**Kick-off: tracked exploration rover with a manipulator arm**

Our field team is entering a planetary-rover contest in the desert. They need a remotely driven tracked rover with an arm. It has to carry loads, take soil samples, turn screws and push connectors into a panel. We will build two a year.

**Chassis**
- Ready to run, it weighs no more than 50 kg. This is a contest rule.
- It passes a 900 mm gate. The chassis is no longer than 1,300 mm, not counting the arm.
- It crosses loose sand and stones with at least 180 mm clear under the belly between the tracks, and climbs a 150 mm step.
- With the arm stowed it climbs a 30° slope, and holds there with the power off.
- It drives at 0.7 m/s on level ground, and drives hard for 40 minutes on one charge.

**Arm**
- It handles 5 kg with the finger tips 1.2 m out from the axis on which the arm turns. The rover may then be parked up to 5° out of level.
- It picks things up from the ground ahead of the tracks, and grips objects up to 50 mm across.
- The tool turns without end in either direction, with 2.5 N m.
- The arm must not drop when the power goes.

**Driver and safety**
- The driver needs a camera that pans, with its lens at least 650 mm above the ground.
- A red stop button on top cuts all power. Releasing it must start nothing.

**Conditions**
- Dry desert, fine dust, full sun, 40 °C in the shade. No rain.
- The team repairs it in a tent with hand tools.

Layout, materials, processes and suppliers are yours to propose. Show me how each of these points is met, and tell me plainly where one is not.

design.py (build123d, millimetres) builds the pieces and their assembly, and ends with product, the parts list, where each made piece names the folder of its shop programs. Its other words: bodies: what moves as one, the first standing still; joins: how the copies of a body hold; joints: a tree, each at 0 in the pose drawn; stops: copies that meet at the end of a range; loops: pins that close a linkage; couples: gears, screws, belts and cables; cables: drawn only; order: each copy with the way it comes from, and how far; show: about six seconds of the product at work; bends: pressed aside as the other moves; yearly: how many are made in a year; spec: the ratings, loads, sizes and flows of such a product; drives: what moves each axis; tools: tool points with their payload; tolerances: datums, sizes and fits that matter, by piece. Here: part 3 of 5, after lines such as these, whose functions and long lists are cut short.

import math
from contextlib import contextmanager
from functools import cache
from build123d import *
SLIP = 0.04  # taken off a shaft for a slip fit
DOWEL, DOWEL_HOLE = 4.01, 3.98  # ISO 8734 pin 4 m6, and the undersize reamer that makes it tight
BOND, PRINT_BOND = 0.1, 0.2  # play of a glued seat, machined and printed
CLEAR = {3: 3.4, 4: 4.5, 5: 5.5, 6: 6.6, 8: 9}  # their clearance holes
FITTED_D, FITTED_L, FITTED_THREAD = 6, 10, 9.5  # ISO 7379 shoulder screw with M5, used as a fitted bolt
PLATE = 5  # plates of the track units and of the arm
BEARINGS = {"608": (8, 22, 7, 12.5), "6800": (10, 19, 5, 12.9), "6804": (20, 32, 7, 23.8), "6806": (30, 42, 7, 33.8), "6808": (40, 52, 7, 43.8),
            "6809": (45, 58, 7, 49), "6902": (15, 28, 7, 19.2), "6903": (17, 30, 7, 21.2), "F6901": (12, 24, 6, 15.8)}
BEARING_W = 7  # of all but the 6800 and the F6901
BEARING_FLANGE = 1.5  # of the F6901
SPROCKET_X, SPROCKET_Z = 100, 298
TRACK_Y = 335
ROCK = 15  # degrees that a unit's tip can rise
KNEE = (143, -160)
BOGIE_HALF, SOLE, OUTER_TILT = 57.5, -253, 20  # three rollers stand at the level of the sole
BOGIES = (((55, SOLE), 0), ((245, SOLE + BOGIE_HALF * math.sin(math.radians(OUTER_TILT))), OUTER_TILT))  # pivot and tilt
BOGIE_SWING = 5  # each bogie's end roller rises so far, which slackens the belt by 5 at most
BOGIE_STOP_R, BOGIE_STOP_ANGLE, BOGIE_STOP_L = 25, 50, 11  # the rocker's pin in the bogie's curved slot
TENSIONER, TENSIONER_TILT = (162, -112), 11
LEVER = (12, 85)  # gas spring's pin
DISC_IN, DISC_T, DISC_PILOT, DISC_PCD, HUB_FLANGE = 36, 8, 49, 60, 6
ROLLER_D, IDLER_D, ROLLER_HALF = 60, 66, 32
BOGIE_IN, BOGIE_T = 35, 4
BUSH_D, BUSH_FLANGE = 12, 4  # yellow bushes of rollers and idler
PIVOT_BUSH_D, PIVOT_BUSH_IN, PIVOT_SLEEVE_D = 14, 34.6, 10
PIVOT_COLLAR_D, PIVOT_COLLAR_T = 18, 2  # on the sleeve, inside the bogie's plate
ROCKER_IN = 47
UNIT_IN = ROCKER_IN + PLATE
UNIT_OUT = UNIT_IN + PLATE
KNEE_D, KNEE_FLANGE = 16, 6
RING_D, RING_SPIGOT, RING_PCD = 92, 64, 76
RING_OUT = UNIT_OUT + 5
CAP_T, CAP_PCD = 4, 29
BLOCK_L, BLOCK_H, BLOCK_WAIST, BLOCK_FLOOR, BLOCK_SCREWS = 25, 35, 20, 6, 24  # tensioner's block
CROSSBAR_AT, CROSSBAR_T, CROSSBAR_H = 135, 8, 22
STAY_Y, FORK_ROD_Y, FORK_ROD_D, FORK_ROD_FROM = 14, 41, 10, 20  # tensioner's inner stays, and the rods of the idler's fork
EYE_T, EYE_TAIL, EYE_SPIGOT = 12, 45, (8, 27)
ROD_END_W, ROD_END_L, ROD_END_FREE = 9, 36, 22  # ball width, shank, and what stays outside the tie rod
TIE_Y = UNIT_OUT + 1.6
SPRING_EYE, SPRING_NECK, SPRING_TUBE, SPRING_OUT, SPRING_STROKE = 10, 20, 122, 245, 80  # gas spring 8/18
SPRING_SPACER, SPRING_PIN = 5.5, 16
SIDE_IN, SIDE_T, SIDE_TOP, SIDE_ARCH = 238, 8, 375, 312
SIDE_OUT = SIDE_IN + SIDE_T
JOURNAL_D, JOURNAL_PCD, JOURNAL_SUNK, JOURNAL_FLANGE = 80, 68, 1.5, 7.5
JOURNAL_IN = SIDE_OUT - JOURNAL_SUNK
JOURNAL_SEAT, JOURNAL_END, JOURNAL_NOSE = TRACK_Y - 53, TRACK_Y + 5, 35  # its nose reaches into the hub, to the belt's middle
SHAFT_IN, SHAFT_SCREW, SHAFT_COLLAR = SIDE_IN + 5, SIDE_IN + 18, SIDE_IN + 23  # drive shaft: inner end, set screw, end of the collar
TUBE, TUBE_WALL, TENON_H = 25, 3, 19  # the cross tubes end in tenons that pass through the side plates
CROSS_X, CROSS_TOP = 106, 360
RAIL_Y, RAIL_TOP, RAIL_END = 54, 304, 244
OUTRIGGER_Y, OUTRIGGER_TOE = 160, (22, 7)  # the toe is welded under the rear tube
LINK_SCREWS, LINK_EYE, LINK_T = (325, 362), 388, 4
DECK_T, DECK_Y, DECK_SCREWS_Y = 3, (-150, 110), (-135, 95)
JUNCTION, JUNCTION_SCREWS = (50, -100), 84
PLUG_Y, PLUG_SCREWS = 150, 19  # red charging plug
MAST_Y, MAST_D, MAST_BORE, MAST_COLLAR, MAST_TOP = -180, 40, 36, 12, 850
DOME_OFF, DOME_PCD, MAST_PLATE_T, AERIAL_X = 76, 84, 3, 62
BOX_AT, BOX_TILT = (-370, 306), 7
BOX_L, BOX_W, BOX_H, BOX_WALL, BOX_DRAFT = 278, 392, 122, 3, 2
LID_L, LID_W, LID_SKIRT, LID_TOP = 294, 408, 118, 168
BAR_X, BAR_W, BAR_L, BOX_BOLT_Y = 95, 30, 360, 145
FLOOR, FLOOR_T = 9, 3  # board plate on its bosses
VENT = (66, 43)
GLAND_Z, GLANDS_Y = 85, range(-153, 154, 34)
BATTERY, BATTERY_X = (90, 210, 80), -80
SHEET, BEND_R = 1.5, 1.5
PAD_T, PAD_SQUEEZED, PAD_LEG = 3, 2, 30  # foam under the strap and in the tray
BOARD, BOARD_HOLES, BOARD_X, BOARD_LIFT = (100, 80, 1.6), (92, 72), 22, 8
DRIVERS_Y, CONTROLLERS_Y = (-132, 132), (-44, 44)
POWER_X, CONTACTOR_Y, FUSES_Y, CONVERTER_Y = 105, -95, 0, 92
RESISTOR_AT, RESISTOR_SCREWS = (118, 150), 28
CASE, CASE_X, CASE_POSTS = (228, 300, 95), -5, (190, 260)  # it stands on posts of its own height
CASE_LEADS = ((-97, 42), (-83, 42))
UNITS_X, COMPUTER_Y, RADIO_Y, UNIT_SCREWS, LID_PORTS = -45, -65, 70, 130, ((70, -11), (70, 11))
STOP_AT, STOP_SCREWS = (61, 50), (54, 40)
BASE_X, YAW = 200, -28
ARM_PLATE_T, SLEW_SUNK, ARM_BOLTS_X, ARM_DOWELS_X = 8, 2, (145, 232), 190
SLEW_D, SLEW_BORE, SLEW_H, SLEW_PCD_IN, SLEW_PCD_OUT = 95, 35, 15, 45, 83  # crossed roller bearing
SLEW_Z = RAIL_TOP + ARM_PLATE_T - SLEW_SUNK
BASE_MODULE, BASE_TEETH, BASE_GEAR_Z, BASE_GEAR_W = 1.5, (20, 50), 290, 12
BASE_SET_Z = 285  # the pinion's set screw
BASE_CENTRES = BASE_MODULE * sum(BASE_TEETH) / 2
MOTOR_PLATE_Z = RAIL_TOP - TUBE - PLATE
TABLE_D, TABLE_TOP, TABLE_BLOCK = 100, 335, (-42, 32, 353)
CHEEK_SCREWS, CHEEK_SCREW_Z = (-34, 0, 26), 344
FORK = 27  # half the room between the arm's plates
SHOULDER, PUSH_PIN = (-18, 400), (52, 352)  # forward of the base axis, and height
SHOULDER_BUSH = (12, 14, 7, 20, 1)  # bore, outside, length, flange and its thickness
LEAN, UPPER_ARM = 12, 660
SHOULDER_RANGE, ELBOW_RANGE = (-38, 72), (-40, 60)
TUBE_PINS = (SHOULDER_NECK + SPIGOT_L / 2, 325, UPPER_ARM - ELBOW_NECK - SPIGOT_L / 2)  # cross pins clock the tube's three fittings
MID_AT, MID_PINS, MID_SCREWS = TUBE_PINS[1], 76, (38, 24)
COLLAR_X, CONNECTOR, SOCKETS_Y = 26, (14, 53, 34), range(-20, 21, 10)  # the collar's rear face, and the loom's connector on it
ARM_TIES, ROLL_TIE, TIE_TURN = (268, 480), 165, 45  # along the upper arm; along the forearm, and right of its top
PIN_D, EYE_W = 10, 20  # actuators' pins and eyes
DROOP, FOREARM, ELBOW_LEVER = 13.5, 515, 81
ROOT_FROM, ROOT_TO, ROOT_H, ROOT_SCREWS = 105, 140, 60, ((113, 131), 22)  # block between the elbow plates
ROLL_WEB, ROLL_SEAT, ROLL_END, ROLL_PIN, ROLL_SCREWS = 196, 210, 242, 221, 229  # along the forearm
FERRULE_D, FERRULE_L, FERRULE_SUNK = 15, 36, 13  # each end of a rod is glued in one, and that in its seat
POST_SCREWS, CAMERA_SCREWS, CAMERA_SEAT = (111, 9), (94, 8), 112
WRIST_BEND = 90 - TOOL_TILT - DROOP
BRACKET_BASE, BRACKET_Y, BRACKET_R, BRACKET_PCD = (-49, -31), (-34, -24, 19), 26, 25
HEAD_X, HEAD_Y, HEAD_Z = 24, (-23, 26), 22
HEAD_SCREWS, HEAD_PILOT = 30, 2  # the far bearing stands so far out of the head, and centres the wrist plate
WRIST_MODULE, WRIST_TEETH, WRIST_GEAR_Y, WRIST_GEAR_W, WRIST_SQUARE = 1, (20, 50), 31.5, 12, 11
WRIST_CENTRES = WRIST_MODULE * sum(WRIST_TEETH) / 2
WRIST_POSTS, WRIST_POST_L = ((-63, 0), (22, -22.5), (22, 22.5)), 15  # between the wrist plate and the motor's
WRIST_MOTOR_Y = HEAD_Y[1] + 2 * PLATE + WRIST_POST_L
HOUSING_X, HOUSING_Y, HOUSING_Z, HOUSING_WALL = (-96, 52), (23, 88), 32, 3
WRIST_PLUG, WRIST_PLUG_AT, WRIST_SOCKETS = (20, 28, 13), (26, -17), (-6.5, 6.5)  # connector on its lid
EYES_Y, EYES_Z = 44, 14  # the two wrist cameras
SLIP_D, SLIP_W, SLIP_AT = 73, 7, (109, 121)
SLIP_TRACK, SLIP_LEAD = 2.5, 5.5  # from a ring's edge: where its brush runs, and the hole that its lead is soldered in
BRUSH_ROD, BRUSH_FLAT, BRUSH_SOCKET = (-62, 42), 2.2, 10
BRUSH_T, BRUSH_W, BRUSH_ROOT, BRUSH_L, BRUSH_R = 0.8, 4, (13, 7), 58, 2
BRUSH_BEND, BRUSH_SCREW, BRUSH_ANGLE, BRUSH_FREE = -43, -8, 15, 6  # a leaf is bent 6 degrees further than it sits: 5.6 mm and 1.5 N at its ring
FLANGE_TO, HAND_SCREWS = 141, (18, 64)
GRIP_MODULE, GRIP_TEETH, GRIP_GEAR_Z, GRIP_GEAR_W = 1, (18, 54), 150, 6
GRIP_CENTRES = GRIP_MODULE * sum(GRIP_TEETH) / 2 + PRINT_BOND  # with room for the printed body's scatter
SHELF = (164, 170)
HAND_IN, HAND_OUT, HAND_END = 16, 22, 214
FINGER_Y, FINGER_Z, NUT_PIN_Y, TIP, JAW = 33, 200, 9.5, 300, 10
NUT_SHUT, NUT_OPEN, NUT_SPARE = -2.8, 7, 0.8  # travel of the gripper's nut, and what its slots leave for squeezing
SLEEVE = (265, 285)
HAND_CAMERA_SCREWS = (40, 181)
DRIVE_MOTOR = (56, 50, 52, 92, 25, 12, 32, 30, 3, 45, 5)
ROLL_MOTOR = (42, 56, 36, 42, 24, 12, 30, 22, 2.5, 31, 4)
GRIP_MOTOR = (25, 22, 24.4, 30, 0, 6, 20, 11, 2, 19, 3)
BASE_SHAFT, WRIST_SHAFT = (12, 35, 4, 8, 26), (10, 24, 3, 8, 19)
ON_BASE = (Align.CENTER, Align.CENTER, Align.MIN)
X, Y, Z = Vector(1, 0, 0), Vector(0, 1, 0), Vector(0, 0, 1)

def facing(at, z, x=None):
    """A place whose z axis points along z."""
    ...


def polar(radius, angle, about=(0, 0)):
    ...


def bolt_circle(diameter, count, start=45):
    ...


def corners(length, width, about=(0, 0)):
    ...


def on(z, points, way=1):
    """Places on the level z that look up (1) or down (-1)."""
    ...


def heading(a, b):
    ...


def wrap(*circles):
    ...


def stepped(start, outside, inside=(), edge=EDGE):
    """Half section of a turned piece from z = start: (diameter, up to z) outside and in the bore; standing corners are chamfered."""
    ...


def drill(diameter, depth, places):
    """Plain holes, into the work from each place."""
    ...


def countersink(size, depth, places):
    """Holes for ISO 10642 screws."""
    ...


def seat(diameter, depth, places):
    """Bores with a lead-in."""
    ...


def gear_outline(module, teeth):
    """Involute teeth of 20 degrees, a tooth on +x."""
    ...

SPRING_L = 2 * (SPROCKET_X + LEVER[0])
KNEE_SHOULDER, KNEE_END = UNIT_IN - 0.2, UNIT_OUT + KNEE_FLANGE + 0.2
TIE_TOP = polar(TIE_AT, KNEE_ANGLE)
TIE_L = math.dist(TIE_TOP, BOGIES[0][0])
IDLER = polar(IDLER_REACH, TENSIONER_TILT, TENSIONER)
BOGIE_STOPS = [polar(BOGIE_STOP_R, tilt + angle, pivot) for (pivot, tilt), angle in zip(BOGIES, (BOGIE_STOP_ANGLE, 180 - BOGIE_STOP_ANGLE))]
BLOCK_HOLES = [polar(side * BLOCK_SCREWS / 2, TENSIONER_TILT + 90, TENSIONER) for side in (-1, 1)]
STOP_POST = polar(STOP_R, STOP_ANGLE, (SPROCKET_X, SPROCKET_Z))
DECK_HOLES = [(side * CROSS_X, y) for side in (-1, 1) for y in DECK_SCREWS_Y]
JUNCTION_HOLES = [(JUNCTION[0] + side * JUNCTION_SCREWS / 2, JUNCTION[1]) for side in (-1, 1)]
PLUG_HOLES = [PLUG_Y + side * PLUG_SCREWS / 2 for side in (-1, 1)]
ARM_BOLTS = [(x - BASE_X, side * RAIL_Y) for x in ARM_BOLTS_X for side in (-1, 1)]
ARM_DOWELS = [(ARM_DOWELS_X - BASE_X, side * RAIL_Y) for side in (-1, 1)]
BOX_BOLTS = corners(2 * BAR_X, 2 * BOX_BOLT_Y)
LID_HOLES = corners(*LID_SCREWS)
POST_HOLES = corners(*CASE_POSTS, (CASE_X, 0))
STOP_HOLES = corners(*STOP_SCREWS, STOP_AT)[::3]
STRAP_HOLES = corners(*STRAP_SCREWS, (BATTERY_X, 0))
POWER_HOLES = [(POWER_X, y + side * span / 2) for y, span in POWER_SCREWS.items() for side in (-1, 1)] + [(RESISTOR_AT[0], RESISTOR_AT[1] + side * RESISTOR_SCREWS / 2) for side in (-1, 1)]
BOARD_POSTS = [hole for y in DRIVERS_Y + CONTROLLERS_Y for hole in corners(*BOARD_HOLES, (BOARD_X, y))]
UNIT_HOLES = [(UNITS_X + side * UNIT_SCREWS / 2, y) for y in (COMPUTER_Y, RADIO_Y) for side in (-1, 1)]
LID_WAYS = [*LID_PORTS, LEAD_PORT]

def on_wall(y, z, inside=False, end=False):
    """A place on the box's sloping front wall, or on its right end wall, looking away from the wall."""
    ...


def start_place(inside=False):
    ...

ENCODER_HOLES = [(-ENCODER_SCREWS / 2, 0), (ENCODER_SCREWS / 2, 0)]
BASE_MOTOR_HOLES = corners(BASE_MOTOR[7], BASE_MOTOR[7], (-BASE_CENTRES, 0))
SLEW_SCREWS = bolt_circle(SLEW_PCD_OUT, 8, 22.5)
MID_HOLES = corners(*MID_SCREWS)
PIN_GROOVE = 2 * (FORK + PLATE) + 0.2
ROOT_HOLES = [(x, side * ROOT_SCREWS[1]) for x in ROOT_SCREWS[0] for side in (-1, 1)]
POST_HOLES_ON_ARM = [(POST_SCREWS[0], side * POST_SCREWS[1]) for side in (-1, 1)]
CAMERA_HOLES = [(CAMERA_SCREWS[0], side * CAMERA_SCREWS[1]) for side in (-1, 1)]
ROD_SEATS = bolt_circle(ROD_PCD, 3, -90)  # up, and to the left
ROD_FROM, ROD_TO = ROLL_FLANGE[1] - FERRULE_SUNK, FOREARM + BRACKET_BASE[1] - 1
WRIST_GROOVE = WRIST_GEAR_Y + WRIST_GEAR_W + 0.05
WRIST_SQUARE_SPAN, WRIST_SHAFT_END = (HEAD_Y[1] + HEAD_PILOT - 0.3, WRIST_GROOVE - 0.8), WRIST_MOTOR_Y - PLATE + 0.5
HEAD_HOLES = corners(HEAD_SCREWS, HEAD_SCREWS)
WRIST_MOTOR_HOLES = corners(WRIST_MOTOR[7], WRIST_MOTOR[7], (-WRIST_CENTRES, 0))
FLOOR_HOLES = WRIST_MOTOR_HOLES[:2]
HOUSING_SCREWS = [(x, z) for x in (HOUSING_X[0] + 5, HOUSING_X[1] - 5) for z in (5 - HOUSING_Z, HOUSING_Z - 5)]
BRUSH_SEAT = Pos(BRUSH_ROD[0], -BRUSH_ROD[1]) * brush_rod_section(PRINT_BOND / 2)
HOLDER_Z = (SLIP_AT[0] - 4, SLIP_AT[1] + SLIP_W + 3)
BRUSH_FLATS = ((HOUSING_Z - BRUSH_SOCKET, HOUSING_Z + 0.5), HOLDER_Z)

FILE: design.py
# The leaves' outer face, where it lies on the holder; so placed that beyond their bend they touch the rings
BRUSH_FACE = BRUSH_T + BRUSH_R + (SLIP_D / 2 - BRUSH_R - BRUSH_BEND * math.sin(math.radians(BRUSH_ANGLE))) / math.cos(math.radians(BRUSH_ANGLE))


def make_brush_rod():
    with BuildPart() as rod:
        with Locations((0, 0, BRUSH_FLATS[0][0])):
            Cylinder(3, HOLDER_Z[1] - BRUSH_FLATS[0][0], align=ON_BASE)
        for start, end in BRUSH_FLATS:
            with Locations((BRUSH_FLAT + 3, 0, start)):
                Box(6, 6, end - start, align=ON_BASE, mode=Mode.SUBTRACT)
    return rod.part


def make_brush_holder():
    rear, outer, (low, high) = BRUSH_ROD[0] - 7, -BRUSH_FACE, HOLDER_Z
    with BuildPart() as holder:
        with BuildSketch(Plane.XY.offset(low)):
            with Locations((rear, outer)):
                RectangleRounded(BRUSH_BEND - 1 - rear, 13.5, 1, align=(Align.MIN, Align.MIN))
            add(BRUSH_SEAT, mode=Mode.SUBTRACT)
        extrude(amount=high - low)
        with Locations(*[(BRUSH_BEND, outer, z + SLIP_TRACK) for z in SLIP_AT]):  # a groove for each leaf's root
            Box(2 * BRUSH_ROOT[0] + 1, 2 * BRUSH_T, BRUSH_ROOT[1] + 0.4, mode=Mode.SUBTRACT)
        drill(2.3, 11, [facing((BRUSH_BEND + BRUSH_SCREW, outer, z + SLIP_TRACK), -Y) for z in SLIP_AT])
    return holder.part


@cache
def make_brush():
    """Its root lies on z = 0, and its bend begins at x = 0."""
    centre, radius = (0, BRUSH_T + BRUSH_R), BRUSH_T + BRUSH_R
    inner, outer = ([polar(r, angle - 90, centre) for angle in (0, BRUSH_ANGLE / 2, BRUSH_ANGLE)] for r in (BRUSH_R, radius))
    with BuildPart() as leaf:
        with BuildSketch(Plane.XZ):
            with BuildLine():
                ThreePointArc(*inner)
                Polyline(inner[2], polar(BRUSH_L, BRUSH_ANGLE, inner[2]), polar(BRUSH_L, BRUSH_ANGLE, outer[2]), outer[2])
                ThreePointArc(*outer)
                Polyline(outer[0], (-4, 0), (-4, BRUSH_T), inner[0])
            make_face()
        extrude(amount=BRUSH_W / 2, both=True)
        with BuildSketch():
            with Locations((-BRUSH_ROOT[0], 0)):
                RectangleRounded(BRUSH_ROOT[0] - 3, BRUSH_ROOT[1], 1, align=(Align.MIN, Align.CENTER))
        extrude(amount=BRUSH_T)
        drill(3, BRUSH_T, on(BRUSH_T, [(BRUSH_SCREW, 0)]))
    return leaf.part


GRIP_MOTOR_HOLES = [(x - GRIP_CENTRES, y) for x, y in bolt_circle(GRIP_MOTOR[9], 4)]


def make_hand_body():
    top, under = SHELF
    with BuildPart() as body:
        with BuildSketch(Plane.XY.offset(FLANGE_TO)):  # two walls beside the gear
            RectangleRounded(2 * HAND_OUT, 76, 5)
            Circle(GRIP_MODULE * (GRIP_TEETH[1] / 2 + 2), mode=Mode.SUBTRACT)
            for side in (-1, 1):
                with Locations((side * HAND_OUT, 0)):
                    Rectangle(8, 48, mode=Mode.SUBTRACT)
        extrude(amount=top - FLANGE_TO)
        with BuildSketch(Plane.XY.offset(top)):  # shelf
            RectangleRounded(2 * HAND_OUT, 76, 5)
            add(wrap((-GRIP_CENTRES, 0, 15), (-10, 0, 20)))
        extrude(amount=under - top)
        with Locations((0, 0, top)):
            Cylinder(14.5, BEARING_W + 3, align=ON_BASE)
        with BuildSketch(Plane.YZ.offset(HAND_IN), Plane.YZ.offset(-HAND_OUT)):  # cheeks
            add(wrap((-28, under, 5), (28, under, 5), (FINGER_Y, FINGER_Z, 9), (NUT_PIN_Y, HAND_END - 5, 5), (-NUT_PIN_Y, HAND_END - 5, 5), (-FINGER_Y, FINGER_Z, 9)))
            with Locations(*[(side * NUT_PIN_Y, FINGER_Z + (NUT_SHUT - NUT_SPARE + NUT_OPEN) / 2) for side in (-1, 1)]):
                SlotCenterToCenter(NUT_OPEN - NUT_SHUT + NUT_SPARE, 4.25, rotation=90, mode=Mode.SUBTRACT)
        extrude(amount=HAND_OUT - HAND_IN)
        seat(BEARINGS["608"][1] + PRINT_BOND, BEARING_W, on(top, [(0, 0)], -1))
        drill(19, 12, on(top, [(0, 0)], -1))
        drill(GRIP_MOTOR[7] + 0.3, under - top, on(under, [(-GRIP_CENTRES, 0)]))
        countersink(3, under - top, on(top, GRIP_MOTOR_HOLES, -1))
        drill(CLEAR[4], under - FLANGE_TO, on(under, corners(*HAND_SCREWS)))
        drill(4.25, 2 * HAND_OUT, [facing((HAND_OUT, side * FINGER_Y, FINGER_Z), X) for side in (-1, 1)])
        drill(2.3, HAND_OUT - HAND_IN, [facing((HAND_OUT, side * HAND_CAMERA_SCREWS[0] / 2, HAND_CAMERA_SCREWS[1]), X) for side in (-1, 1)])
    return body.part


GRIP_HUB = GRIP_GEAR_Z + 2 * GRIP_GEAR_W
GRIP_SET_Z = GRIP_HUB - GRIP_GEAR_W / 2


def grip_wheel(teeth):
    with BuildPart() as gear:
        revolve(stepped(GRIP_GEAR_Z + 1, [(14, GRIP_HUB)]), Axis.Z)
        extrude(Plane.XY.offset(GRIP_GEAR_Z) * gear_outline(GRIP_MODULE, teeth), GRIP_GEAR_W, dir=Z)
        drill(6, GRIP_HUB - GRIP_GEAR_Z, on(GRIP_HUB, [(0, 0)]))
        drill(3, 7, [facing((7, 0, GRIP_SET_Z), X)])
    return gear.part


def make_grip_pinion():
    return grip_wheel(GRIP_TEETH[0])


def make_grip_gear():
    return grip_wheel(GRIP_TEETH[1])


GRIP_THREAD = (SHELF[0] + 16, HAND_END + 2)


def make_grip_screw():
    with BuildPart() as screw:
        revolve(stepped(GRIP_GEAR_Z, [(6 - SLIP / 2, GRIP_HUB), (12, SHELF[0]), (8, GRIP_THREAD[0] - 3), (6.2, GRIP_THREAD[0]), (8, GRIP_THREAD[1])], edge=0.3), Axis.Z)
        with Locations((5.5, 0, GRIP_GEAR_Z)):  # flat for the set screw
            Box(6, 6, GRIP_HUB - GRIP_GEAR_Z - 0.5, align=ON_BASE, mode=Mode.SUBTRACT)
    return screw.part


def make_grip_nut():
    with BuildPart() as nut:
        Box(14, 30, 12)
        Hole(4)
        drill(DOWEL_HOLE, 14, [facing((7, side * NUT_PIN_Y, 0), X) for side in (-1, 1)])
    return nut.part


@cache
def make_finger():
    """The finger at +y."""
    half, knuckle = HAND_IN - 0.3, SLEEVE[0] - 10
    with BuildPart() as finger:
        with BuildSketch(Plane.YZ):
            add(wrap((NUT_PIN_Y - 1, FINGER_Z, 5), (FINGER_Y, FINGER_Z, 8)))
            add(wrap((FINGER_Y, FINGER_Z, 7.5), (FINGER_Y, FINGER_Z + 24, 7)))
            add(wrap((FINGER_Y, FINGER_Z + 24, 7), (JAW + 7.5, knuckle + 4, 5.5)))
            with Locations((NUT_PIN_Y - 0.5, FINGER_Z)):
                SlotCenterToCenter(2.4, 4.25, mode=Mode.SUBTRACT)
        extrude(amount=half, both=True)
        with BuildSketch(Plane.XY.offset(knuckle)):
            with Locations((0, JAW + 7.5)):
                RectangleRounded(38, 12, 3)
        extrude(amount=TIP - knuckle)
        chamfer(finger.edges().group_by(Axis.Z)[-1], 2)
        with Locations((0, 0, FINGER_Z)):  # fork for the nut
            Box(14.6, 38, 24, mode=Mode.SUBTRACT)
        drill(4.25, 2 * half, [facing((half, FINGER_Y, FINGER_Z), X)])
    return finger.part


@cache
def make_finger_sleeve():
    with BuildPart() as sleeve:
        with BuildSketch(Plane.XY.offset(SLEEVE[0])):
            with Locations((0, JAW + 7.5)):
                RectangleRounded(41, 15, 4.5)
                RectangleRounded(38, 12, 3, mode=Mode.SUBTRACT)
        extrude(amount=SLEEVE[1] - SLEEVE[0])
    return sleeve.part


def make_hand_camera():
    span, level = HAND_CAMERA_SCREWS
    with BuildPart() as camera:
        with Locations((HAND_OUT + 13, 0, level + 10)):
            Box(26, 28, 52)
        fillet(camera.edges().filter_by(Axis.Y).group_by(Axis.X)[-1], 8)
        with Locations((HAND_OUT + 12, 0, level + 36)):
            Cylinder(7, 8, align=ON_BASE)
        with BuildSketch(Plane.YZ.offset(HAND_OUT)):
            with Locations((0, level)):
                SlotCenterToCenter(span, 10)
        extrude(amount=3.5)
        drill(3.2, 3.5, [facing((HAND_OUT + 3.5, side * span / 2, level), X) for side in (-1, 1)])
    return camera.part


# ================================================================ where each copy stands, what holds it, and when it goes in
PLACES, BODIES, JOINS, ORDER = {}, {"frame": []}, [], []
JOINTS, LOOPS, COUPLES, STOPS, DRIVES, BENDS = [], [], [], [], [], []
BENCHES = [ORDER]


def xyz(vector):
    return [round(value, 7) + 0 for value in Vector(vector)]


def point(place, at=(0, 0, 0)):
    return xyz((place * Pos(at)).position)


def toward(place, way=Z):
    return xyz(((place * Pos(way)).position - place.position).normalized())


def copy(name, body, place):
    PLACES.setdefault(name, []).append(place)
    BODIES.setdefault(body, []).append(f"{name}-{len(PLACES[name])}")
    return BODIES[body][-1]


def step(copies, way, travel, **more):
    BENCHES[-1].append({"put": copies, **({"from": way, "travel": travel} if BENCHES[-1] and not more else {}), **more})


def join(kind, one, *others):
    JOINS.extend([one, other, kind] for other in others)


def fit(name, body, place, way=Z, travel=30, **joined):
    """Puts in one copy; way is where it comes from, in its own coordinates."""
    label = copy(name, body, place)
    step([label], toward(place, way), travel)
    for kind, others in joined.items():
        join(kind, label, *([others] if isinstance(others, str) else others))
    return label


def fit_all(name, body, places, way=Z, travel=30):
    """Puts in several copies; those that come the same way go in one step."""
    labels, ways = [copy(name, body, place) for place in places], [toward(place, way) for place in places]
    for k, each in enumerate(ways):
        if each not in ways[:k]:
            step([label for label, other in zip(labels, ways) if other == each], each, travel)
    return labels


def screws(name, body, frame, places):
    # Every screw in a metal thread goes in with medium threadlocker, which the joins don't list
    return fit_all(name, body, [frame * place for place in places], travel=float(name.rpartition("x")[2]) + 3)


def fit_unit(place, parts, way=Z, travel=40):
    """Puts in the parts of one bought unit: (name, body) or (name, body, place in the unit)."""
    labels = [copy(name, body, place * (shift[0] if shift else Pos())) for name, body, *shift in parts]
    step(labels, toward(place, way), travel)
    return labels


def fit_bearing(kind, place, outer_body, inner_body, housing, way=Z, travel=12, held="press"):
    # Inner rings are pressed on k5 seats, which are drawn at their nominal size
    outer, inner = fit_unit(place, [(f"Bearing {kind} outer", outer_body), (f"Bearing {kind} inner", inner_body)], way, travel)
    join(held, outer, housing)
    return inner


@contextmanager
def bench(name, place=None, way=Z, travel=60):
    """What is put together aside; with a place, it then goes in at once."""
    BENCHES.append([])
    yield
    ORDER.append({"group": name, "steps": BENCHES.pop()})
    if place is not None:
        step([f"@{name}"], toward(place, way), travel)


def joint(kind, moves, on_body, place, span=None, way=Z, **more):
    """A joint is named after the body that it moves."""
    JOINTS.append({"name": moves, "type": kind, "on": on_body, "moves": moves, "at": point(place), "axis": toward(place, way), **({"range": list(span)} if span else {}), **more})


def drive(name, by, rated, peak, speed, brake=False):
    # brake: a spring brake in the motor, or a worm or screw that locks itself
    DRIVES.append({"joint": name, "by": by, "rated": rated, "peak": peak, "speed": speed, "brake": brake})


HERE = Pos()
SIDES = {"right": -1, "left": 1}
ENDS = {"front": 1, "rear": -1}
SIDE_PLACES = [facing((0, side * SIDE_IN, 0), Y * side, X * -side) for side in SIDES.values()]
BOX = Pos(BOX_AT[0], 0, BOX_AT[1]) * Rot(0, -BOX_TILT, 0)
MAST = Pos(-CROSS_X, MAST_Y, 0)
DOME = MAST * Pos(0, DOME_OFF, MAST_TOP)


def lay_out_frame():
    across = lambda end: Pos(end * CROSS_X, 0, CROSS_TOP - TUBE / 2) * Rot(0, 0, 90)
    first = fit("Side plate", "frame", SIDE_PLACES[0])
    tubes = {end: fit(name, "frame", across(end), X, weld=first) for name, end in (("Front tube", 1), ("Rear tube", -1))}
    fit("Side plate", "frame", SIDE_PLACES[1], weld=list(tubes.values()))
    for side in (-1, 1):
        posts = [fit("Frame post", "frame", facing((end * CROSS_X, side * RAIL_Y, RAIL_TOP), Y * -side, Z), -X, weld=tube) for end, tube in tubes.items()]
        fit("Rail", "frame", Pos(0, side * RAIL_Y, RAIL_TOP - TUBE / 2), -Z, weld=posts)
    outriggers = [fit("Outrigger", "frame", facing((0, side * OUTRIGGER_Y, 0), -Y, X), -X, weld=tubes[-1]) for side in (-1, 1)]
    for end in (-1, 1):
        fit("Box bar", "frame", BOX * Pos(end * BAR_X, 0, 0), weld=outriggers)
    for place in SIDE_PLACES:
        fit("Lifting link", "frame", place * Pos(0, 0, SIDE_T))
        screws("Button screw M5x12", "frame", place, on(SIDE_T + LINK_T, [(0, z) for z in LINK_SCREWS]))
    foot = fit("Mast foot", "frame", MAST * Pos(0, 0, CROSS_TOP))
    washer = MAST * on(CROSS_TOP - TUBE, [(0, 0)], -1)[0]
    fit("Large washer M8", "frame", washer, travel=8)
    screws("Button screw M8x40", "frame", washer, on(2, [(0, 0)]))
    return foot


def lay_out_drive(name, end, side):
    """Motor, journal and stop post of one track; z is the distance from the rover's middle."""
    axle, sprocket = facing((end * SPROCKET_X, 0, SPROCKET_Z), Y * side, Z), f"{name} sprocket"
    motor = [copy(part, body, axle * Pos(0, 0, SIDE_IN)) for part, body in (("Drive motor", "frame"), ("Drive motor shaft", sprocket))]
    step(motor, None, 0, path=[[0, -side * (DRIVE_MOTOR[8] + 1), 0], [0, 0, -90]])
    screws("Countersunk screw M5x16", "frame", axle, on(JOURNAL_IN, bolt_circle(DRIVE_MOTOR[9], 4)))
    with bench(f"{name} journal", axle):
        journal = fit("Journal", "frame", axle)
        rings = [fit_bearing("6804", axle * Pos(0, 0, SHAFT_COLLAR), "frame", sprocket, journal, -Z, 30)]
        shaft = fit("Drive shaft", sprocket, axle, -Z, 170)
        rings.append(fit_bearing("6903", axle * Pos(0, 0, JOURNAL_END - BEARING_W), "frame", sprocket, journal, Z, 75))
        join("press", shaft, *rings)
        fit("Shim ring", sprocket, axle * Pos(0, 0, JOURNAL_END), travel=70)
    screws("Cap screw M5x14", "frame", axle, on(JOURNAL_IN + JOURNAL_FLANGE, bolt_circle(JOURNAL_PCD, 4)))
    fit("Set screw M5x6", sprocket, axle * facing((DRIVE_MOTOR[5] / 2 + 6, 0, SHAFT_SCREW), X), travel=24)
    post = facing((end * STOP_POST[0], side * SIDE_OUT, STOP_POST[1]), Y * side)
    stop = fit("Stop post", "frame", post)
    screws("Cap screw M8x20", "frame", post, on(-SIDE_T, [(0, 0)], -1))
    joint("hinge", sprocket, "frame", axle, way=Z * side)
    drive(sprocket, motor, 4.5, 21, 816, True)  # the controller limits the peak; the brake holds 10 N m here
    return journal, stop

def lay_out_wheel(kind, axle_kind, body, carrier, place):
    """A roller or idler on its axle."""
    with bench(body):
        wheel_ = fit(kind, body, place)
        rings = [fit_bearing("608", place * Pos(0, 0, ROLLER_HALF - BEARING_W), body, carrier, wheel_, held="glue")]
        axle = fit(axle_kind, carrier, place, -Z, 90)
        rings.append(fit_bearing("608", place * Pos(0, 0, -ROLLER_HALF), body, carrier, wheel_, -Z, 30, "glue"))
        join("press", axle, *rings)
    joint("hinge", body, carrier, place, way=Z * toward(place)[1])
    return wheel_


def lay_out_track(name, end, side, journal, stop):
    frame, out = facing((end * SPROCKET_X, side * TRACK_Y, SPROCKET_Z), Y * -end, X * end), -end * side
    unit, sprocket, outward = f"{name} unit", f"{name} sprocket", Z * out
    lying = lambda at, width=0, turn=0: frame * Pos(*at, width * out) * Rot(0, 0, turn)
    looking = lambda at, width, look=1, turn=0: frame * facing((*at, width * out), outward * look, polar(1, turn))
    middle, axle, wheels, ears = looking((0, 0), 0), looking((0, 0), 0, turn=90), [], {}
    tensioner = frame * facing((*TENSIONER, 0), polar(1, TENSIONER_TILT), outward)

    for (pivot, tilt), which, swing in zip(BOGIES, ("inner", "outer"), (-BOGIE_SWING, BOGIE_SWING)):
        bogie, centres = f"{name} {which} bogie", [polar(way * BOGIE_HALF, tilt, pivot) for way in (-1, 1)]
        rollers = [f"{bogie} roller {k}" for k in (1, 2)]
        wheels += [(body, lay_out_wheel("Roller", "Axle", body, bogie, lying(at))) for body, at in zip(rollers, centres)]
        with bench(bogie):
            for face in (-1, 1):
                with bench(f"{bogie} cheek {(face + 3) // 2}", frame, outward * face):
                    plate = fit("Bogie plate", bogie, lying(pivot, face * (BOGIE_IN + BOGIE_T / 2), tilt) * Rot(0, 180 * (swing > 0), 0))
                    join("glue", plate, *fit_all("Roller bush", bogie, [looking(at, face * (BOGIE_IN + BOGIE_T + BUSH_FLANGE), -face) for at in centres], -Z))
                    fit("Pivot bush", unit, looking(pivot, face * ROCKER_IN, -face), -Z)
                if face < 0:
                    for body in rollers:
                        step([f"@{body}"], toward(middle), 30)
            screws("Axle screw M5x12", bogie, HERE, [looking(at, face * (BOGIE_IN + BOGIE_T + BUSH_FLANGE), face) for at in centres for face in (-1, 1)])
        joint("hinge", bogie, unit, lying(pivot), sorted((0, swing)), holds_by="load")  # the ground and the belt tilt it
        ears[bogie] = plate, swing

    idler = f"{name} idler"
    wheels.append((idler, lay_out_wheel("Idler", "Idler axle", idler, unit, lying(IDLER))))
    rods, eyes = [(face * FORK_ROD_Y, 0) for face in (-1, 1)], []
    with bench(f"{name} fork"):
        step([f"@{idler}"], None, 0)
        for face in (-1, 1):
            with bench(f"{name} eye {(face + 3) // 2}", frame, outward * face):
                eyes.append(fit("Idler eye", unit, lying(IDLER, face * FORK_ROD_Y, TENSIONER_TILT)))
                fit("Idler bush", unit, looking(IDLER, face * (BOGIE_IN + EYE_T + BUSH_FLANGE), -face), -Z, glue=eyes[-1])
            screws("Axle screw M5x12", unit, HERE, [looking(IDLER, face * (BOGIE_IN + EYE_T + BUSH_FLANGE), face)])
        for eye, at in zip(eyes, on(0, rods)):
            fit("Fork rod", unit, tensioner * at, -Z, glue=eye)
    with bench(f"{name} tensioner"):
        stays = [(-STAY_Y, 0), (STAY_Y, 0)]
        block = fit("Tensioner block", unit, tensioner)
        for part, places in (("Stay", on(-BLOCK_L / 2, stays)), ("Stay tube", on(BLOCK_FLOOR - BLOCK_L / 2, rods))):
            join("glue", block, *fit_all(part, unit, [tensioner * at for at in places]))
        fit("Crossbar", unit, tensioner * Pos(0, 0, CROSSBAR_AT))
        screws("Cap screw M5x16", unit, tensioner, on(CROSSBAR_AT + CROSSBAR_T, stays))
        step([f"@{name} fork"], toward(tensioner), 140)
        screws("Set screw M6x40", unit, tensioner, on(FORK_ROD_FROM - 40, rods, -1))  # they push the fork out, and tension the belt
        fit_all("Thin nut M6", unit, [tensioner * at for at in on(-BLOCK_L / 2, rods, -1)], travel=12)
        screws("Set screw M4x6", unit, tensioner, [facing((x, FORK_ROD_D / 2 + 6, CROSSBAR_AT + CROSSBAR_T / 2), Y) for x, _ in rods])

    plates, rings = {}, {}
    for face, title in ((-1, "Inner plate"), (1, "Outer plate")):
        with bench(f"{name} {title.lower()}"):
            hub = looking((0, 0), 0, face)
            plates[face] = fit(title, unit, lying((0, 0), face * (UNIT_IN + PLATE / 2)))
            ring = fit("Bearing ring", unit, hub)
            screws("Black screw M4x10", unit, hub, on(RING_OUT, bolt_circle(RING_PCD, 4)))
            rings[face] = fit_bearing("6809", hub * Pos(0, 0, RING_OUT - BEARING_W), unit, sprocket if face > 0 else "frame", ring)
            fit("Knee bush", unit, looking(KNEE, face * (UNIT_OUT + KNEE_FLANGE), -face), -Z)
            fit("Rocker", unit, lying(KNEE, face * (ROCKER_IN + PLATE / 2)), outward * -face)
            pins = fit_all("Bogie stop", unit, [looking(at, face * ROCKER_IN, -face) for at in BOGIE_STOPS])
            screws("Button screw M5x16", unit, HERE, [looking(at, face * (ROCKER_IN - BOGIE_STOP_L), -face) for at in BOGIE_STOPS])
            if face < 0:
                fit("Knee axle", unit, lying(KNEE), outward)
                screws("Button screw M8x12", unit, HERE, [looking(KNEE, -KNEE_END, -1)])
            else:
                tie = frame * facing((*TIE_TOP, (TIE_Y + ROD_END_W / 2) * out), polar(1, heading(BOGIES[0][0], TIE_TOP)), polar(1, heading(BOGIES[0][0], TIE_TOP) + 90))
                fit("Tie spacer", unit, looking(BOGIES[0][0], UNIT_IN))
                fit("Washer M6", unit, looking(TIE_TOP, UNIT_OUT))
                with bench(f"{name} tie rod", middle):
                    fit("Tie rod", unit, tie * Pos(0, 0, ROD_END_FREE - TIE_L))
                    for tip in (tie, tie * Pos(0, 0, -TIE_L) * Rot(0, 180, 0)):
                        fit("Thin nut M6", unit, tip * Pos(0, 0, -ROD_END_FREE))
                        fit("Rod end", unit, tip)
            for k, (pivot, _) in enumerate(BOGIES):
                screws(*(("Cap screw M6x45", unit, HERE, [looking(pivot, TIE_Y + ROD_END_W)]) if (face, k) == (1, 0) else ("Cap screw M6x30", unit, HERE, [looking(pivot, face * UNIT_IN, face)])))
            if face > 0:
                with bench(sprocket, middle, -Z):
                    hub = fit("Sprocket hub", sprocket, axle)
                    for way in (-1, 1):
                        disc = fit("Sprocket disc", sprocket, axle * Pos(0, 0, way * (DISC_IN + DISC_T / 2)), Z * way)
                        screws("Button screw M4x14", sprocket, axle, on(way * (DISC_IN + DISC_T), bolt_circle(DISC_PCD, 3), way))
                join("press", hub, rings[face])
    with bench(unit, middle, travel=150):
        step([f"@{name} inner plate"], None, 0)
        for part in ("inner bogie", "outer bogie", "tensioner"):
            step([f"@{name} {part}"], toward(middle), 40)
        fit("Unit standoff", unit, looking(TIE_TOP, -UNIT_IN))
        screws("Cap screw M6x16", unit, HERE, [looking(TIE_TOP, -UNIT_OUT, -1)])
        step([f"@{name} outer plate"], toward(middle), 130)
        screws("Button screw M8x12", unit, HERE, [looking(KNEE, KNEE_END)])
        screws("Cap screw M6x30", unit, HERE, [looking(TIE_TOP, TIE_Y + ROD_END_W)])
        fit_all("Fitted bolt", unit, [looking(at, face * (UNIT_OUT - FITTED_L), face) for at in BLOCK_HOLES for face in (-1, 1)])
        collars = [looking(pivot, face * (PIVOT_BUSH_IN - PIVOT_COLLAR_T), face) for face in (-1, 1) for pivot, _ in BOGIES]  # sleeves and nuts go on between the rollers
        fit_all("Pivot sleeve", unit, collars, -Z, 27)
        fit_all("Lock nut M6", unit, [collar * Rot(180, 0, 0) for collar in collars], travel=14)
        belt = copy("Belt", unit, frame)
        step([belt], None, 0, in_place="wound")  # it is endless, slips on from the side with the idler drawn in, and runs round the unit that it is listed with
    join("press", journal, rings[-1])
    fit("Hub cap", sprocket, axle * Pos(0, 0, RING_OUT))
    screws("Black screw M4x12", sprocket, axle, on(RING_OUT + CAP_T, bolt_circle(CAP_PCD, 8)))
    fit("Large washer M5", sprocket, axle * Pos(0, 0, RING_OUT + CAP_T))
    screws("Button screw M5x12", sprocket, axle, on(RING_OUT + CAP_T + 1, [(0, 0)]))
    joint("hinge", unit, "frame", frame, (0, ROCK))
    STOPS.extend({"joint": unit, "at": at, "between": [plates[-1], stop]} for at in (0, ROCK))
    STOPS.extend({"joint": bogie, "at": at, "between": [ear, pin]} for (bogie, (ear, swing)), pin in zip(ears.items(), pins) for at in (0, swing))
    COUPLES.extend({"follows": body, "drive": sprocket, "between": [wheel_, disc], "belt": belt} for body, wheel_ in wheels)


def lay_out_gas_spring(name, side):
    """It pushes the levers of the two units of one side apart, which holds their tips down."""
    pins = {end: facing((way * SPRING_L / 2, side * (TRACK_Y - UNIT_OUT), SPROCKET_Z + LEVER[1]), Y * -side, X) for end, way in ENDS.items()}
    strut = facing(point(pins["front"], (0, 0, (SPRING_SPACER + SPRING_PIN) / 2)), -X, Z)
    tube, rod = f"{name} gas spring", f"{name} gas spring rod"
    fit_unit(strut, [("Gas spring tube", tube), ("Gas spring rod", rod, Pos(0, 0, SPRING_L))], X)
    for end, pin in pins.items():
        fit("Spring spacer", f"{end} {name} unit", pin, Y, 18)
        fit("Shoulder screw", f"{end} {name} unit", pin, travel=35)
        fit("Nut M6", f"{end} {name} unit", pin * on(-PLATE, [(0, 0)], -1)[0], travel=12)
    joint("hinge", tube, f"front {name} unit", strut, way=Y)
    joint("slide", rod, tube, strut * Pos(0, 0, SPRING_L), (SPRING_OUT - SPRING_STROKE - SPRING_L, SPRING_OUT - SPRING_L))
    LOOPS.append({"between": [rod, f"rear {name} unit"], "at": point(strut, (0, 0, SPRING_L)), "axis": [0, 1, 0]})


def lay_out_deck(foot):
    fit("Deck", "frame", Pos(0, 0, CROSS_TOP))
    screws("Button screw M3x8", "frame", HERE, on(CROSS_TOP + DECK_T, DECK_HOLES))
    fit("Junction box", "frame", Pos(*JUNCTION, CROSS_TOP + DECK_T))
    screws("Cap screw M3x8", "frame", HERE, on(CROSS_TOP + DECK_T + 3, JUNCTION_HOLES))
    fit("Charging plug", "frame", Pos(-CROSS_X, PLUG_Y, CROSS_TOP))
    screws("Cap screw M3x20", "frame", HERE, on(CROSS_TOP + 16, [(-CROSS_X, y) for y in PLUG_HOLES]))
    mast = fit("Mast", "frame", MAST, travel=40, glue=foot)
    fit("Mast cap", "frame", MAST * on(MAST_TOP, [(0, 0)], -1)[0], -Z, 40, glue=mast)
    with bench("mast head", DOME, travel=170):
        fit("Mast plate", "frame", DOME)
        fit("Dome camera", "frame", DOME, -Z)
        screws("Button screw M3x10", "frame", DOME, on(MAST_PLATE_T, bolt_circle(DOME_PCD, 4)))
        fit("Aerial", "frame", DOME * Pos(AERIAL_X, 0, 0), -Z)
        fit("Aerial nut", "frame", DOME * Pos(AERIAL_X, 0, MAST_PLATE_T), travel=12)
    screws("Button screw M6x12", "frame", MAST, on(MAST_TOP + MAST_PLATE_T, [(0, 0)]))


def lay_out_box():
    top, roof = FLOOR + FLOOR_T, LID_TOP + SHEET + CASE[2]
    at = lambda z, points, way=1: [BOX * place for place in on(z, points, way)]
    fit("Box", "frame", BOX)
    with bench("board plate", BOX, travel=130):
        fit("Board plate", "frame", BOX * Pos(0, 0, FLOOR))
        fit_all("Board carrier", "frame", at(top, [(BOARD_X, (driver + controller) / 2) for driver, controller in zip(DRIVERS_Y, CONTROLLERS_Y)]))
        for name, places in (("Track driver", DRIVERS_Y), ("Controller", CONTROLLERS_Y)):
            fit_all(name, "frame", at(top + BOARD_LIFT, [(BOARD_X, y) for y in places]))
        screws("Button screw M3x14", "frame", BOX, on(top + BOARD_LIFT + BOARD[2], BOARD_POSTS))
        for name, y in (("Contactor", CONTACTOR_Y), ("Fuse block", FUSES_Y), ("Converter", CONVERTER_Y)):
            fit(name, "frame", BOX * Pos(POWER_X, y, top) * Rot(0, 0, -90))
        fit("Resistor", "frame", BOX * Pos(*RESISTOR_AT, top) * Rot(0, 0, -90))
        screws("Cap screw M3x8", "frame", BOX, on(top + 3, POWER_HOLES))
    screws("Cap screw M5x25", "frame", BOX, on(top, BOX_BOLTS))
    fit_all("Lock nut M5", "frame", at(-PLATE, BOX_BOLTS, -1), travel=12)
    bed = BOX * Pos(BATTERY_X, 0, top + SHEET + PAD_SQUEEZED)
    tray = fit("Battery tray", "frame", BOX * Pos(BATTERY_X, 0, top), travel=120)
    fit("Tray liner", "frame", bed * Rot(180, 0, 90), -Z, 120, glue=tray)
    pack = fit("Battery", "frame", bed, travel=120)
    fit("Battery pad", "frame", bed * Pos(0, 0, BATTERY[2]), glue=pack)
    fit("Battery strap", "frame", BOX * Pos(BATTERY_X, 0, top + SHEET), travel=120)
    screws("Button screw M3x8", "frame", BOX, on(top + 2 * SHEET, STRAP_HOLES))
    start = fit_unit(BOX * start_place(), [("Start bezel", "frame"), ("Start button", "start button", Pos(0, 0, -0.5))], travel=45)
    fit("Start nut", "frame", BOX * start_place(True), travel=40)
    joint("slide", "start button", "frame", BOX * start_place(), (0, 2.5), -Z, holds_by=start)
    fit_all("Cable gland", "frame", [BOX * on_wall(y, GLAND_Z) for y in GLANDS_Y], travel=12)
    fit("Vent plug", "frame", BOX * on_wall(*VENT, end=True), travel=12)
    fit_all("Gland nut", "frame", [BOX * place for place in (*[on_wall(y, GLAND_Z, True) for y in GLANDS_Y], on_wall(*VENT, True, True))], travel=10)
    with bench("box lid", BOX):
        lid = fit("Box lid", "frame", BOX)
        join("snap", lid, *fit_all("Lid grommet", "frame", at(LID_TOP, LID_WAYS), travel=8))  # the leads pierce a skin that closes each bore, which is drawn open
        fit("Case gasket", "frame", BOX * Pos(CASE_X, 0, LID_TOP), glue=lid)
        fit_all("Case post", "frame", at(LID_TOP, POST_HOLES))
        screws("Button screw M4x10", "frame", BOX, on(LID_TOP - BOX_WALL, POST_HOLES, -1))
        with bench("upper case", BOX, travel=110):
            station = BOX * Pos(*STOP_AT, roof)
            case = fit("Upper case", "frame", BOX * Pos(CASE_X, 0, LID_TOP + SHEET))
            for x, y in corners(*[size - 2 * (BEND_R + SHEET) for size in CASE[:2]]):
                bead = copy("Corner seal", "frame", BOX * Pos(CASE_X + x, y, LID_TOP + SHEET) * Rot(0, 0, heading((0, 0), (x, y)) // 90 * 90))
                step([bead], None, 0, in_place="poured")
                join("glue", bead, case)
            for x, z in CASE_LEADS:
                fit("Case grommet", "frame", BOX * facing((x, -CASE[1] / 2, LID_TOP + SHEET + z), -Y), travel=8, snap=case)
            *_, collar, button = fit_unit(station, [("Stop base", "frame"), ("Stop lid", "frame"), ("Stop collar", "frame"), ("Stop button", "stop button")])
            screws("Button screw M4x10", "frame", BOX, on(roof - SHEET, STOP_HOLES, -1))
            for name, y in (("Computer", COMPUTER_Y), ("Radio", RADIO_Y)):  # on heat-conducting paste
                fit(name, "frame", BOX * facing((UNITS_X, y, roof - SHEET), -Z, X * -math.copysign(1, y)), travel=100)
            screws("Button screw M4x12", "frame", BOX, on(roof, UNIT_HOLES))
            fit_all("Lock nut M4", "frame", at(roof - SHEET - 3, UNIT_HOLES, -1))
        screws("Button screw M4x8", "frame", BOX, on(roof, POST_HOLES))
    screws("Cap screw M4x20", "frame", BOX, on(BOX_H + 8, LID_HOLES))
    joint("slide", "stop button", "frame", station * Pos(0, 0, 88), (0, 5), -Z, holds_by=[collar, button])


# The arm's frames: x forward, z up or along the link
BASE = Pos(BASE_X, 0, 0)
TURRET = BASE * Rot(0, 0, YAW)
UPPER = TURRET * Pos(SHOULDER[0], 0, SHOULDER[1]) * Rot(0, LEAN, 0)
FORE = UPPER * Pos(0, 0, UPPER_ARM) * Rot(0, DROOP - LEAN, 0)
ROLL = FORE * facing((0, 0, 0), X, Z)
WRIST = FORE * Pos(FOREARM, 0, 0)
HAND = WRIST * Rot(0, WRIST_BEND, 0) * facing((0, 0, 0), X, Z)


def sideways(frame, x, y, z, x_way=X):
    """A place at the side of a link, looking away from it."""
    return frame * facing((x, y, z), Y * math.copysign(1, y), x_way)


def lay_out_encoder(place, body):
    with bench(f"{body} encoder", place):
        cap = fit("Encoder cap", body, place)
        fit("Encoder", body, place, -Z, glue=cap)
    screws("Button screw M3x8", body, place, on(3, ENCODER_HOLES))


def meshed(teeth, line):
    """The turn of a pinion that stands at -x of its wheel; line is the angle from the wheel's first tooth to the line of centres."""
    return Rot(0, 0, line % (360 / teeth[1]) * teeth[1] / teeth[0] + 180 / teeth[0])


def lay_out_base():
    motor, turn = BASE * Pos(-BASE_CENTRES, 0, MOTOR_PLATE_Z), meshed(BASE_TEETH, 180 - YAW)
    pinion = BASE * Pos(-BASE_CENTRES, 0, 0) * turn
    with bench("slewing ring", BASE):
        plate = fit("Arm plate", "frame", BASE * Pos(0, 0, RAIL_TOP))
        join("press", plate, *fit_all("Pin 4x40", "frame", [BASE * at for at in on(RAIL_TOP + ARM_PLATE_T, ARM_DOWELS, -1)], -Z, 45))
        fit_bearing("F6901", BASE * Pos(-BASE_CENTRES, 0, RAIL_TOP - BEARING_FLANGE), "frame", "base pinion", plate, -Z)
        fit_unit(BASE * Pos(0, 0, SLEW_Z), [("Slewing ring outer", "frame"), ("Slewing ring inner", "base", Rot(0, 0, YAW))])
        screws("Cap screw M4x16", "frame", BASE, on(SLEW_Z + SLEW_H - 4.4, SLEW_SCREWS))
        gear = fit("Base gear", "base", TURRET, -Z)
        screws("Cap screw M4x30", "base", TURRET, on(BASE_GEAR_Z, bolt_circle(SLEW_PCD_IN, 4, 0), -1))
        fit("Magnet", "base", TURRET * Pos(0, 0, MOTOR_PLATE_Z + 0.5), -Z, glue=gear)
    with bench("base drive", BASE, -Z):
        fit("Motor plate", "frame", BASE * Pos(0, 0, MOTOR_PLATE_Z))
        worm = fit_unit(motor, [("Base motor", "frame"), ("Base motor shaft", "base pinion", turn * Rot(0, 0, 180))], -Z)
        screws("Countersunk screw M5x12", "frame", BASE, on(MOTOR_PLATE_Z + PLATE, BASE_MOTOR_HOLES))
        wheel_ = fit("Base pinion", "base pinion", pinion, travel=35)
        fit("Set screw M4x6", "base pinion", pinion * facing((-BASE_SHAFT[0] / 2 - 6, 0, BASE_SET_Z), -X), travel=8)
        lay_out_encoder(BASE * facing((0, 0, MOTOR_PLATE_Z), -Z, Y), "frame")
    screws("Cap screw M5x50", "frame", BASE, on(RAIL_TOP + ARM_PLATE_T, ARM_BOLTS))
    fit_all("Lock nut M5", "frame", [BASE * at for at in on(MOTOR_PLATE_Z, ARM_BOLTS, -1)], travel=14)
    fit("Turntable", "base", TURRET)
    fit_all("Cap screw M4x20", "base", [TURRET * at for at in on(TABLE_TOP, bolt_circle(SLEW_PCD_IN, 4))], travel=45)
    for side in (-1, 1):
        cheek = fit("Shoulder cheek", "base", TURRET * facing((0, side * (FORK + PLATE / 2), 0), -Y, X), Z * -side)
        fit_all("Fitted bolt", "base", [sideways(TURRET, x, side * (FORK + PLATE - FITTED_L), CHEEK_SCREW_Z) for x in CHEEK_SCREWS[::2]])
        screws("Button screw M5x12", "base", HERE, [sideways(TURRET, CHEEK_SCREWS[1], side * (FORK + PLATE), CHEEK_SCREW_Z)])
        fit("Shoulder bush", "base", sideways(TURRET, SHOULDER[0], side * (FORK - SHOULDER_BUSH[4]), SHOULDER[1]), -Z, 12, press=cheek)
    joint("hinge", "base", "frame", BASE * Pos(0, 0, SLEW_Z), (-170 - YAW, 170 - YAW))
    joint("hinge", "base pinion", "frame", motor)
    COUPLES.append({"follows": "base pinion", "drive": "base", "ratio": -BASE_TEETH[1] / BASE_TEETH[0], "between": [wheel_, gear]})
    drive("base", worm, 30, 38, 8, True)


def lay_out_pivot(centre, side, fork_body, encoder_way):
    """The shaft of shoulder or elbow, fast in the upper arm; its magnet lies toward side."""
    place = centre * facing((0, 0, 0), Y * side, -X)
    with bench(f"{fork_body} pivot", place, travel=70):
        shaft = fit("Pivot shaft", "shoulder", place)
        fit("Magnet", "shoulder", place * Pos(0, 0, FORK + PLATE - 3.5), glue=shaft)
    join("press", shaft, *[label for label in BODIES["shoulder"] if label.startswith("Bearing")])  # only the elbow has ball bearings
    fit("Set screw M5x12", "shoulder", place * facing((17.5, 0, 0), X), travel=16)
    lay_out_encoder(encoder_way * Pos(0, 0, FORK + PLATE), fork_body)


def lay_out_tie(name, body, place, tube):
    tie = copy(name, body, place)
    step([tie], None, 0, in_place="tied")
    join("tie", tie, tube)


def lay_out_upper_arm():
    middle = UPPER * Pos(0, 0, MID_AT)
    with bench("upper arm", UPPER):
        tube = fit("Arm tube", "shoulder", UPPER)
        collar = fit("Mid collar", "shoulder", middle, travel=300, glue=tube)
        ends = [fit(name, "shoulder", place, -Z, 40, glue=tube) for name, place in (("Shoulder end", UPPER), ("Elbow end", UPPER * Pos(0, 0, UPPER_ARM) * Rot(180, 0, 0)))]
        for fitting, z, length in zip((ends[0], collar, ends[1]), TUBE_PINS, (40, 50, 40)):
            fit(f"Pin 4x{length}", "shoulder", UPPER * facing((-length / 2, 0, z), X), travel=55, press=fitting)
        fit("Loom connector", "shoulder", middle * Pos(-COLLAR_X, 0, 0), -X, glue=collar)
        for side in (-1, 1):
            plate = sideways(middle, 0, side * FORK, 0)
            fit("Mid plate", "shoulder", plate)
            screws("Countersunk screw M5x12", "shoulder", plate, on(PLATE, MID_HOLES))
    for z, turn in zip(ARM_TIES, (180, 120)):
        lay_out_tie("Arm tie", "shoulder", UPPER * Pos(0, 0, z) * Rot(0, 0, turn), tube)
    lay_out_pivot(UPPER, -1, "base", TURRET * facing((SHOULDER[0], 0, SHOULDER[1]), -Y, Z))
    joint("hinge", "shoulder", "base", UPPER, SHOULDER_RANGE, Y)


def lay_out_forearm():
    along = lambda z: ROLL * Pos(0, 0, z)
    with bench("forearm root", FORE, X, 80):
        block = fit("Root block", "elbow", ROLL)
        housing = fit("Roll housing", "elbow", ROLL, travel=40, press=block)
        motor = fit_unit(along(ROLL_WEB), [("Roll motor", "elbow"), ("Roll motor shaft", "forearm roll")], -Z, 130)
        fit_all("Cap screw M4x10", "elbow", [ROLL * at for at in on(ROLL_WEB + 4, bolt_circle(ROLL_MOTOR[9], 4))], travel=60)
        with bench("roll spindle", ROLL, travel=50):
            spindle = fit("Roll spindle", "forearm roll", ROLL * Rot(0, 0, 180))
            rings = [fit_bearing("6806", along(ROLL_END - BEARING_W), "elbow", "forearm roll", housing, -Z, 40)]
            fit("Roll spacer", "elbow", ROLL, -Z, 35)
            rings.append(fit_bearing("6806", along(ROLL_SEAT), "elbow", "forearm roll", housing, -Z, 15))
            join("press", spindle, *rings)
            fit("Circlip", "forearm roll", along(ROLL_SEAT - 1.5), -Z, 8)
        fit("Pin 4x28", "forearm roll", ROLL * facing((-14, 0, ROLL_PIN), X), travel=45, press=spindle)
        screws("Button screw M3x6", "elbow", HERE, [sideways(ROLL, 0, side * 24, ROLL_SCREWS) for side in (-1, 1)])
        for side in (-1, 1):
            place = sideways(FORE, 0, side * FORK, 0)
            plate = fit("Elbow plate", "elbow", place)
            screws("Countersunk screw M4x12", "elbow", place, on(PLATE, ROOT_HOLES))
            fit_bearing("F6901", place * Pos(0, 0, -BEARING_FLANGE), "elbow", "shoulder", plate, -Z)
        fit("Camera post", "elbow", FORE)
        fit_all("Cap screw M4x14", "elbow", [FORE * at for at in on(ROOT_H / 2 + 8, POST_HOLES_ON_ARM)], travel=20)
        fit("Arm camera", "elbow", FORE)
        screws("Button screw M4x12", "elbow", FORE, on(CAMERA_SEAT - 6, CAMERA_HOLES, -1))
        seats = lambda x: [FORE * facing((x, y, z), X) for z, y in ROD_SEATS]
        ferrules = fit_all("Ferrule", "forearm roll", seats(ROD_FROM))
        join("glue", spindle, *ferrules)
        rods = fit_all("Forearm rod", "forearm roll", seats(ROD_FROM), travel=40)
        with bench("wrist bracket", WRIST, X, 45):
            bracket = fit("Wrist bracket", "forearm roll", WRIST)
            ferrules += fit_all("Ferrule", "forearm roll", seats(ROD_TO - FERRULE_L), -Z)
        join("glue", bracket, *ferrules[3:])
        for rod, ferrule in zip(rods * 2, ferrules):
            join("glue", rod, ferrule)
    lay_out_tie("Forearm tie", "elbow", along(ROLL_TIE) * Rot(0, 0, TIE_TURN), housing)
    lay_out_pivot(UPPER * Pos(0, 0, UPPER_ARM), 1, "elbow", FORE * facing((0, 0, 0), Y, X))
    joint("hinge", "elbow", "shoulder", FORE, ELBOW_RANGE, Y)  # near the full fold the controller keeps the hand off the upper arm
    joint("hinge", "forearm roll", "elbow", along(ROLL_END), (-170, 170))
    drive("forearm roll", motor, 18, 22, 30, True)


def lay_out_actuator(name, closed, stroke, rear, front, front_body, outward):
    """Its rear eye hangs between the mid plates, and its rod works a lever of the joint."""
    line = front.position - rear.position
    place = facing(rear.position, line, Vector(toward(UPPER, Y)).cross(line))
    case, rod = f"{name.lower()} actuator", f"{name.lower()} actuator rod"
    parts = fit_unit(place, [(f"{name} actuator", case), (f"{name} actuator rod", rod, Pos(0, 0, line.length))], -X, 60)
    for eye, body in ((rear, "shoulder"), (front, front_body)):
        pin = eye * facing((0, -FORK - PLATE, 0), Y, X)
        fit_all("Pin spacer", body, [sideways(eye, 0, side * (EYE_W / 2 + 0.1), 0) for side in (-1, 1)], X * outward, 40)
        fit("Actuator pin", body, pin, -Z, 75)
        fit("E-clip", body, pin * Pos(0, 0, PIN_GROOVE + 0.02), -X, 15)
    joint("hinge", case, "shoulder", rear, way=Y)
    joint("slide", rod, case, place, (round(closed - line.length, 1), round(closed + stroke - line.length, 1)))
    LOOPS.append({"between": [rod, front_body], "at": point(front), "axis": toward(front, Y)})
    return parts


def lay_out_wrist():
    left = lambda y, x=0: HAND * facing((x, -y, 0), -Y, X)
    shaft, face, top = WRIST * facing((0, 0, 0), Y, X), HEAD_Y[1], HEAD_Y[1] + PLATE
    pinion_at = left(WRIST_GEAR_Y, -WRIST_CENTRES) * meshed(WRIST_TEETH, WRIST_BEND + 90)
    with bench("wrist head", HAND):
        head = fit("Wrist head", "wrist", HAND)
        rings = [fit_bearing("6902", left(y), "wrist", "forearm roll", head, way) for y, way in ((HEAD_Y[0], -Z), (face + HEAD_PILOT - BEARING_W, Z))]
        with bench("wrist housing", HAND, -Y):
            housing = fit("Wrist housing", "wrist", HAND)
            with bench("wrist plate", left(0), travel=70):
                plate = fit("Wrist plate", "wrist", left(face))
                fit_bearing("6800", left(face, -WRIST_CENTRES), "wrist", "wrist pinion", plate)
                fit_all("Wrist post", "wrist", [left(0) * at for at in on(top, WRIST_POSTS)])
                screws("Countersunk screw M4x12", "wrist", left(0), on(face, WRIST_POSTS, -1))
            screws("Button screw M4x8", "wrist", left(0), on(HOUSING_Y[0], FLOOR_HOLES, -1))
            eyes = [HAND * facing((HOUSING_X[1], -EYES_Y, side * EYES_Z), X, Y) for side in (-1, 1)]
            fit_all("Wrist camera", "wrist", eyes)
            fit_all("Camera nut", "wrist", [eye * on(-HOUSING_WALL, [(0, 0)], -1)[0] for eye in eyes], travel=10)
        screws("Countersunk screw M4x12", "wrist", left(0), on(top, HEAD_HOLES))
    pivot = fit("Wrist shaft", "forearm roll", shaft, -Z, 90, press=rings)
    screws("Countersunk screw M3x12", "forearm roll", shaft, on(BRACKET_Y[0] - 4, bolt_circle(BRACKET_PCD, 4), -1))
    gear = fit("Wrist gear", "forearm roll", shaft, travel=70)
    step([copy("E-clip", "forearm roll", shaft * Pos(0, 0, WRIST_GROOVE + 0.02) * Rot(0, 0, WRIST_BEND + 90))], None, 0, path=[xyz(Vector(toward(HAND, X)) * 15), xyz(Vector(toward(shaft)) * 50)])
    fit("Magnet", "forearm roll", shaft * Pos(0, 0, WRIST_SHAFT_END - 3), travel=50, glue=pivot)
    with bench("wrist drive", left(0), travel=70):
        carrier = fit("Wrist motor plate", "wrist", left(WRIST_MOTOR_Y - PLATE))
        fit("Encoder", "wrist", left(WRIST_MOTOR_Y - PLATE), glue=carrier)
        case = left(WRIST_MOTOR_Y, -WRIST_CENTRES) * Rot(0, 180, 0)
        motor = fit_unit(case, [("Wrist motor", "wrist"), ("Wrist motor shaft", "wrist pinion", case.inverse() * pinion_at * Pos(0, 0, WRIST_MOTOR_Y - WRIST_GEAR_Y) * Rot(0, 180, 0))], -Z)
        screws("Countersunk screw M4x12", "wrist", left(0), on(WRIST_MOTOR_Y - PLATE, WRIST_MOTOR_HOLES, -1))
        pinion = fit("Wrist pinion", "wrist pinion", pinion_at, -Z, press=motor[1])
    screws("Button screw M4x10", "wrist", left(0), on(WRIST_MOTOR_Y, WRIST_POSTS))
    lid = fit("Wrist lid", "wrist", left(HOUSING_Y[1]))
    screws("Tapping screw 2.9x9.5", "wrist", left(HOUSING_Y[1]), on(HOUSING_WALL, HOUSING_SCREWS))
    fit("Wrist connector", "wrist", left(HOUSING_Y[1]) * Pos(*WRIST_PLUG_AT, HOUSING_WALL), glue=lid)
    joint("hinge", "wrist", "forearm roll", WRIST, (-100 - WRIST_BEND, 100 - WRIST_BEND), Y)
    joint("hinge", "wrist pinion", "wrist", pinion_at)
    COUPLES.append({"follows": "wrist pinion", "drive": "wrist", "ratio": WRIST_TEETH[1] / WRIST_TEETH[0], "between": [pinion, gear], "planet": True})
    drive("wrist", motor, 17, 20, 20, True)
    return housing
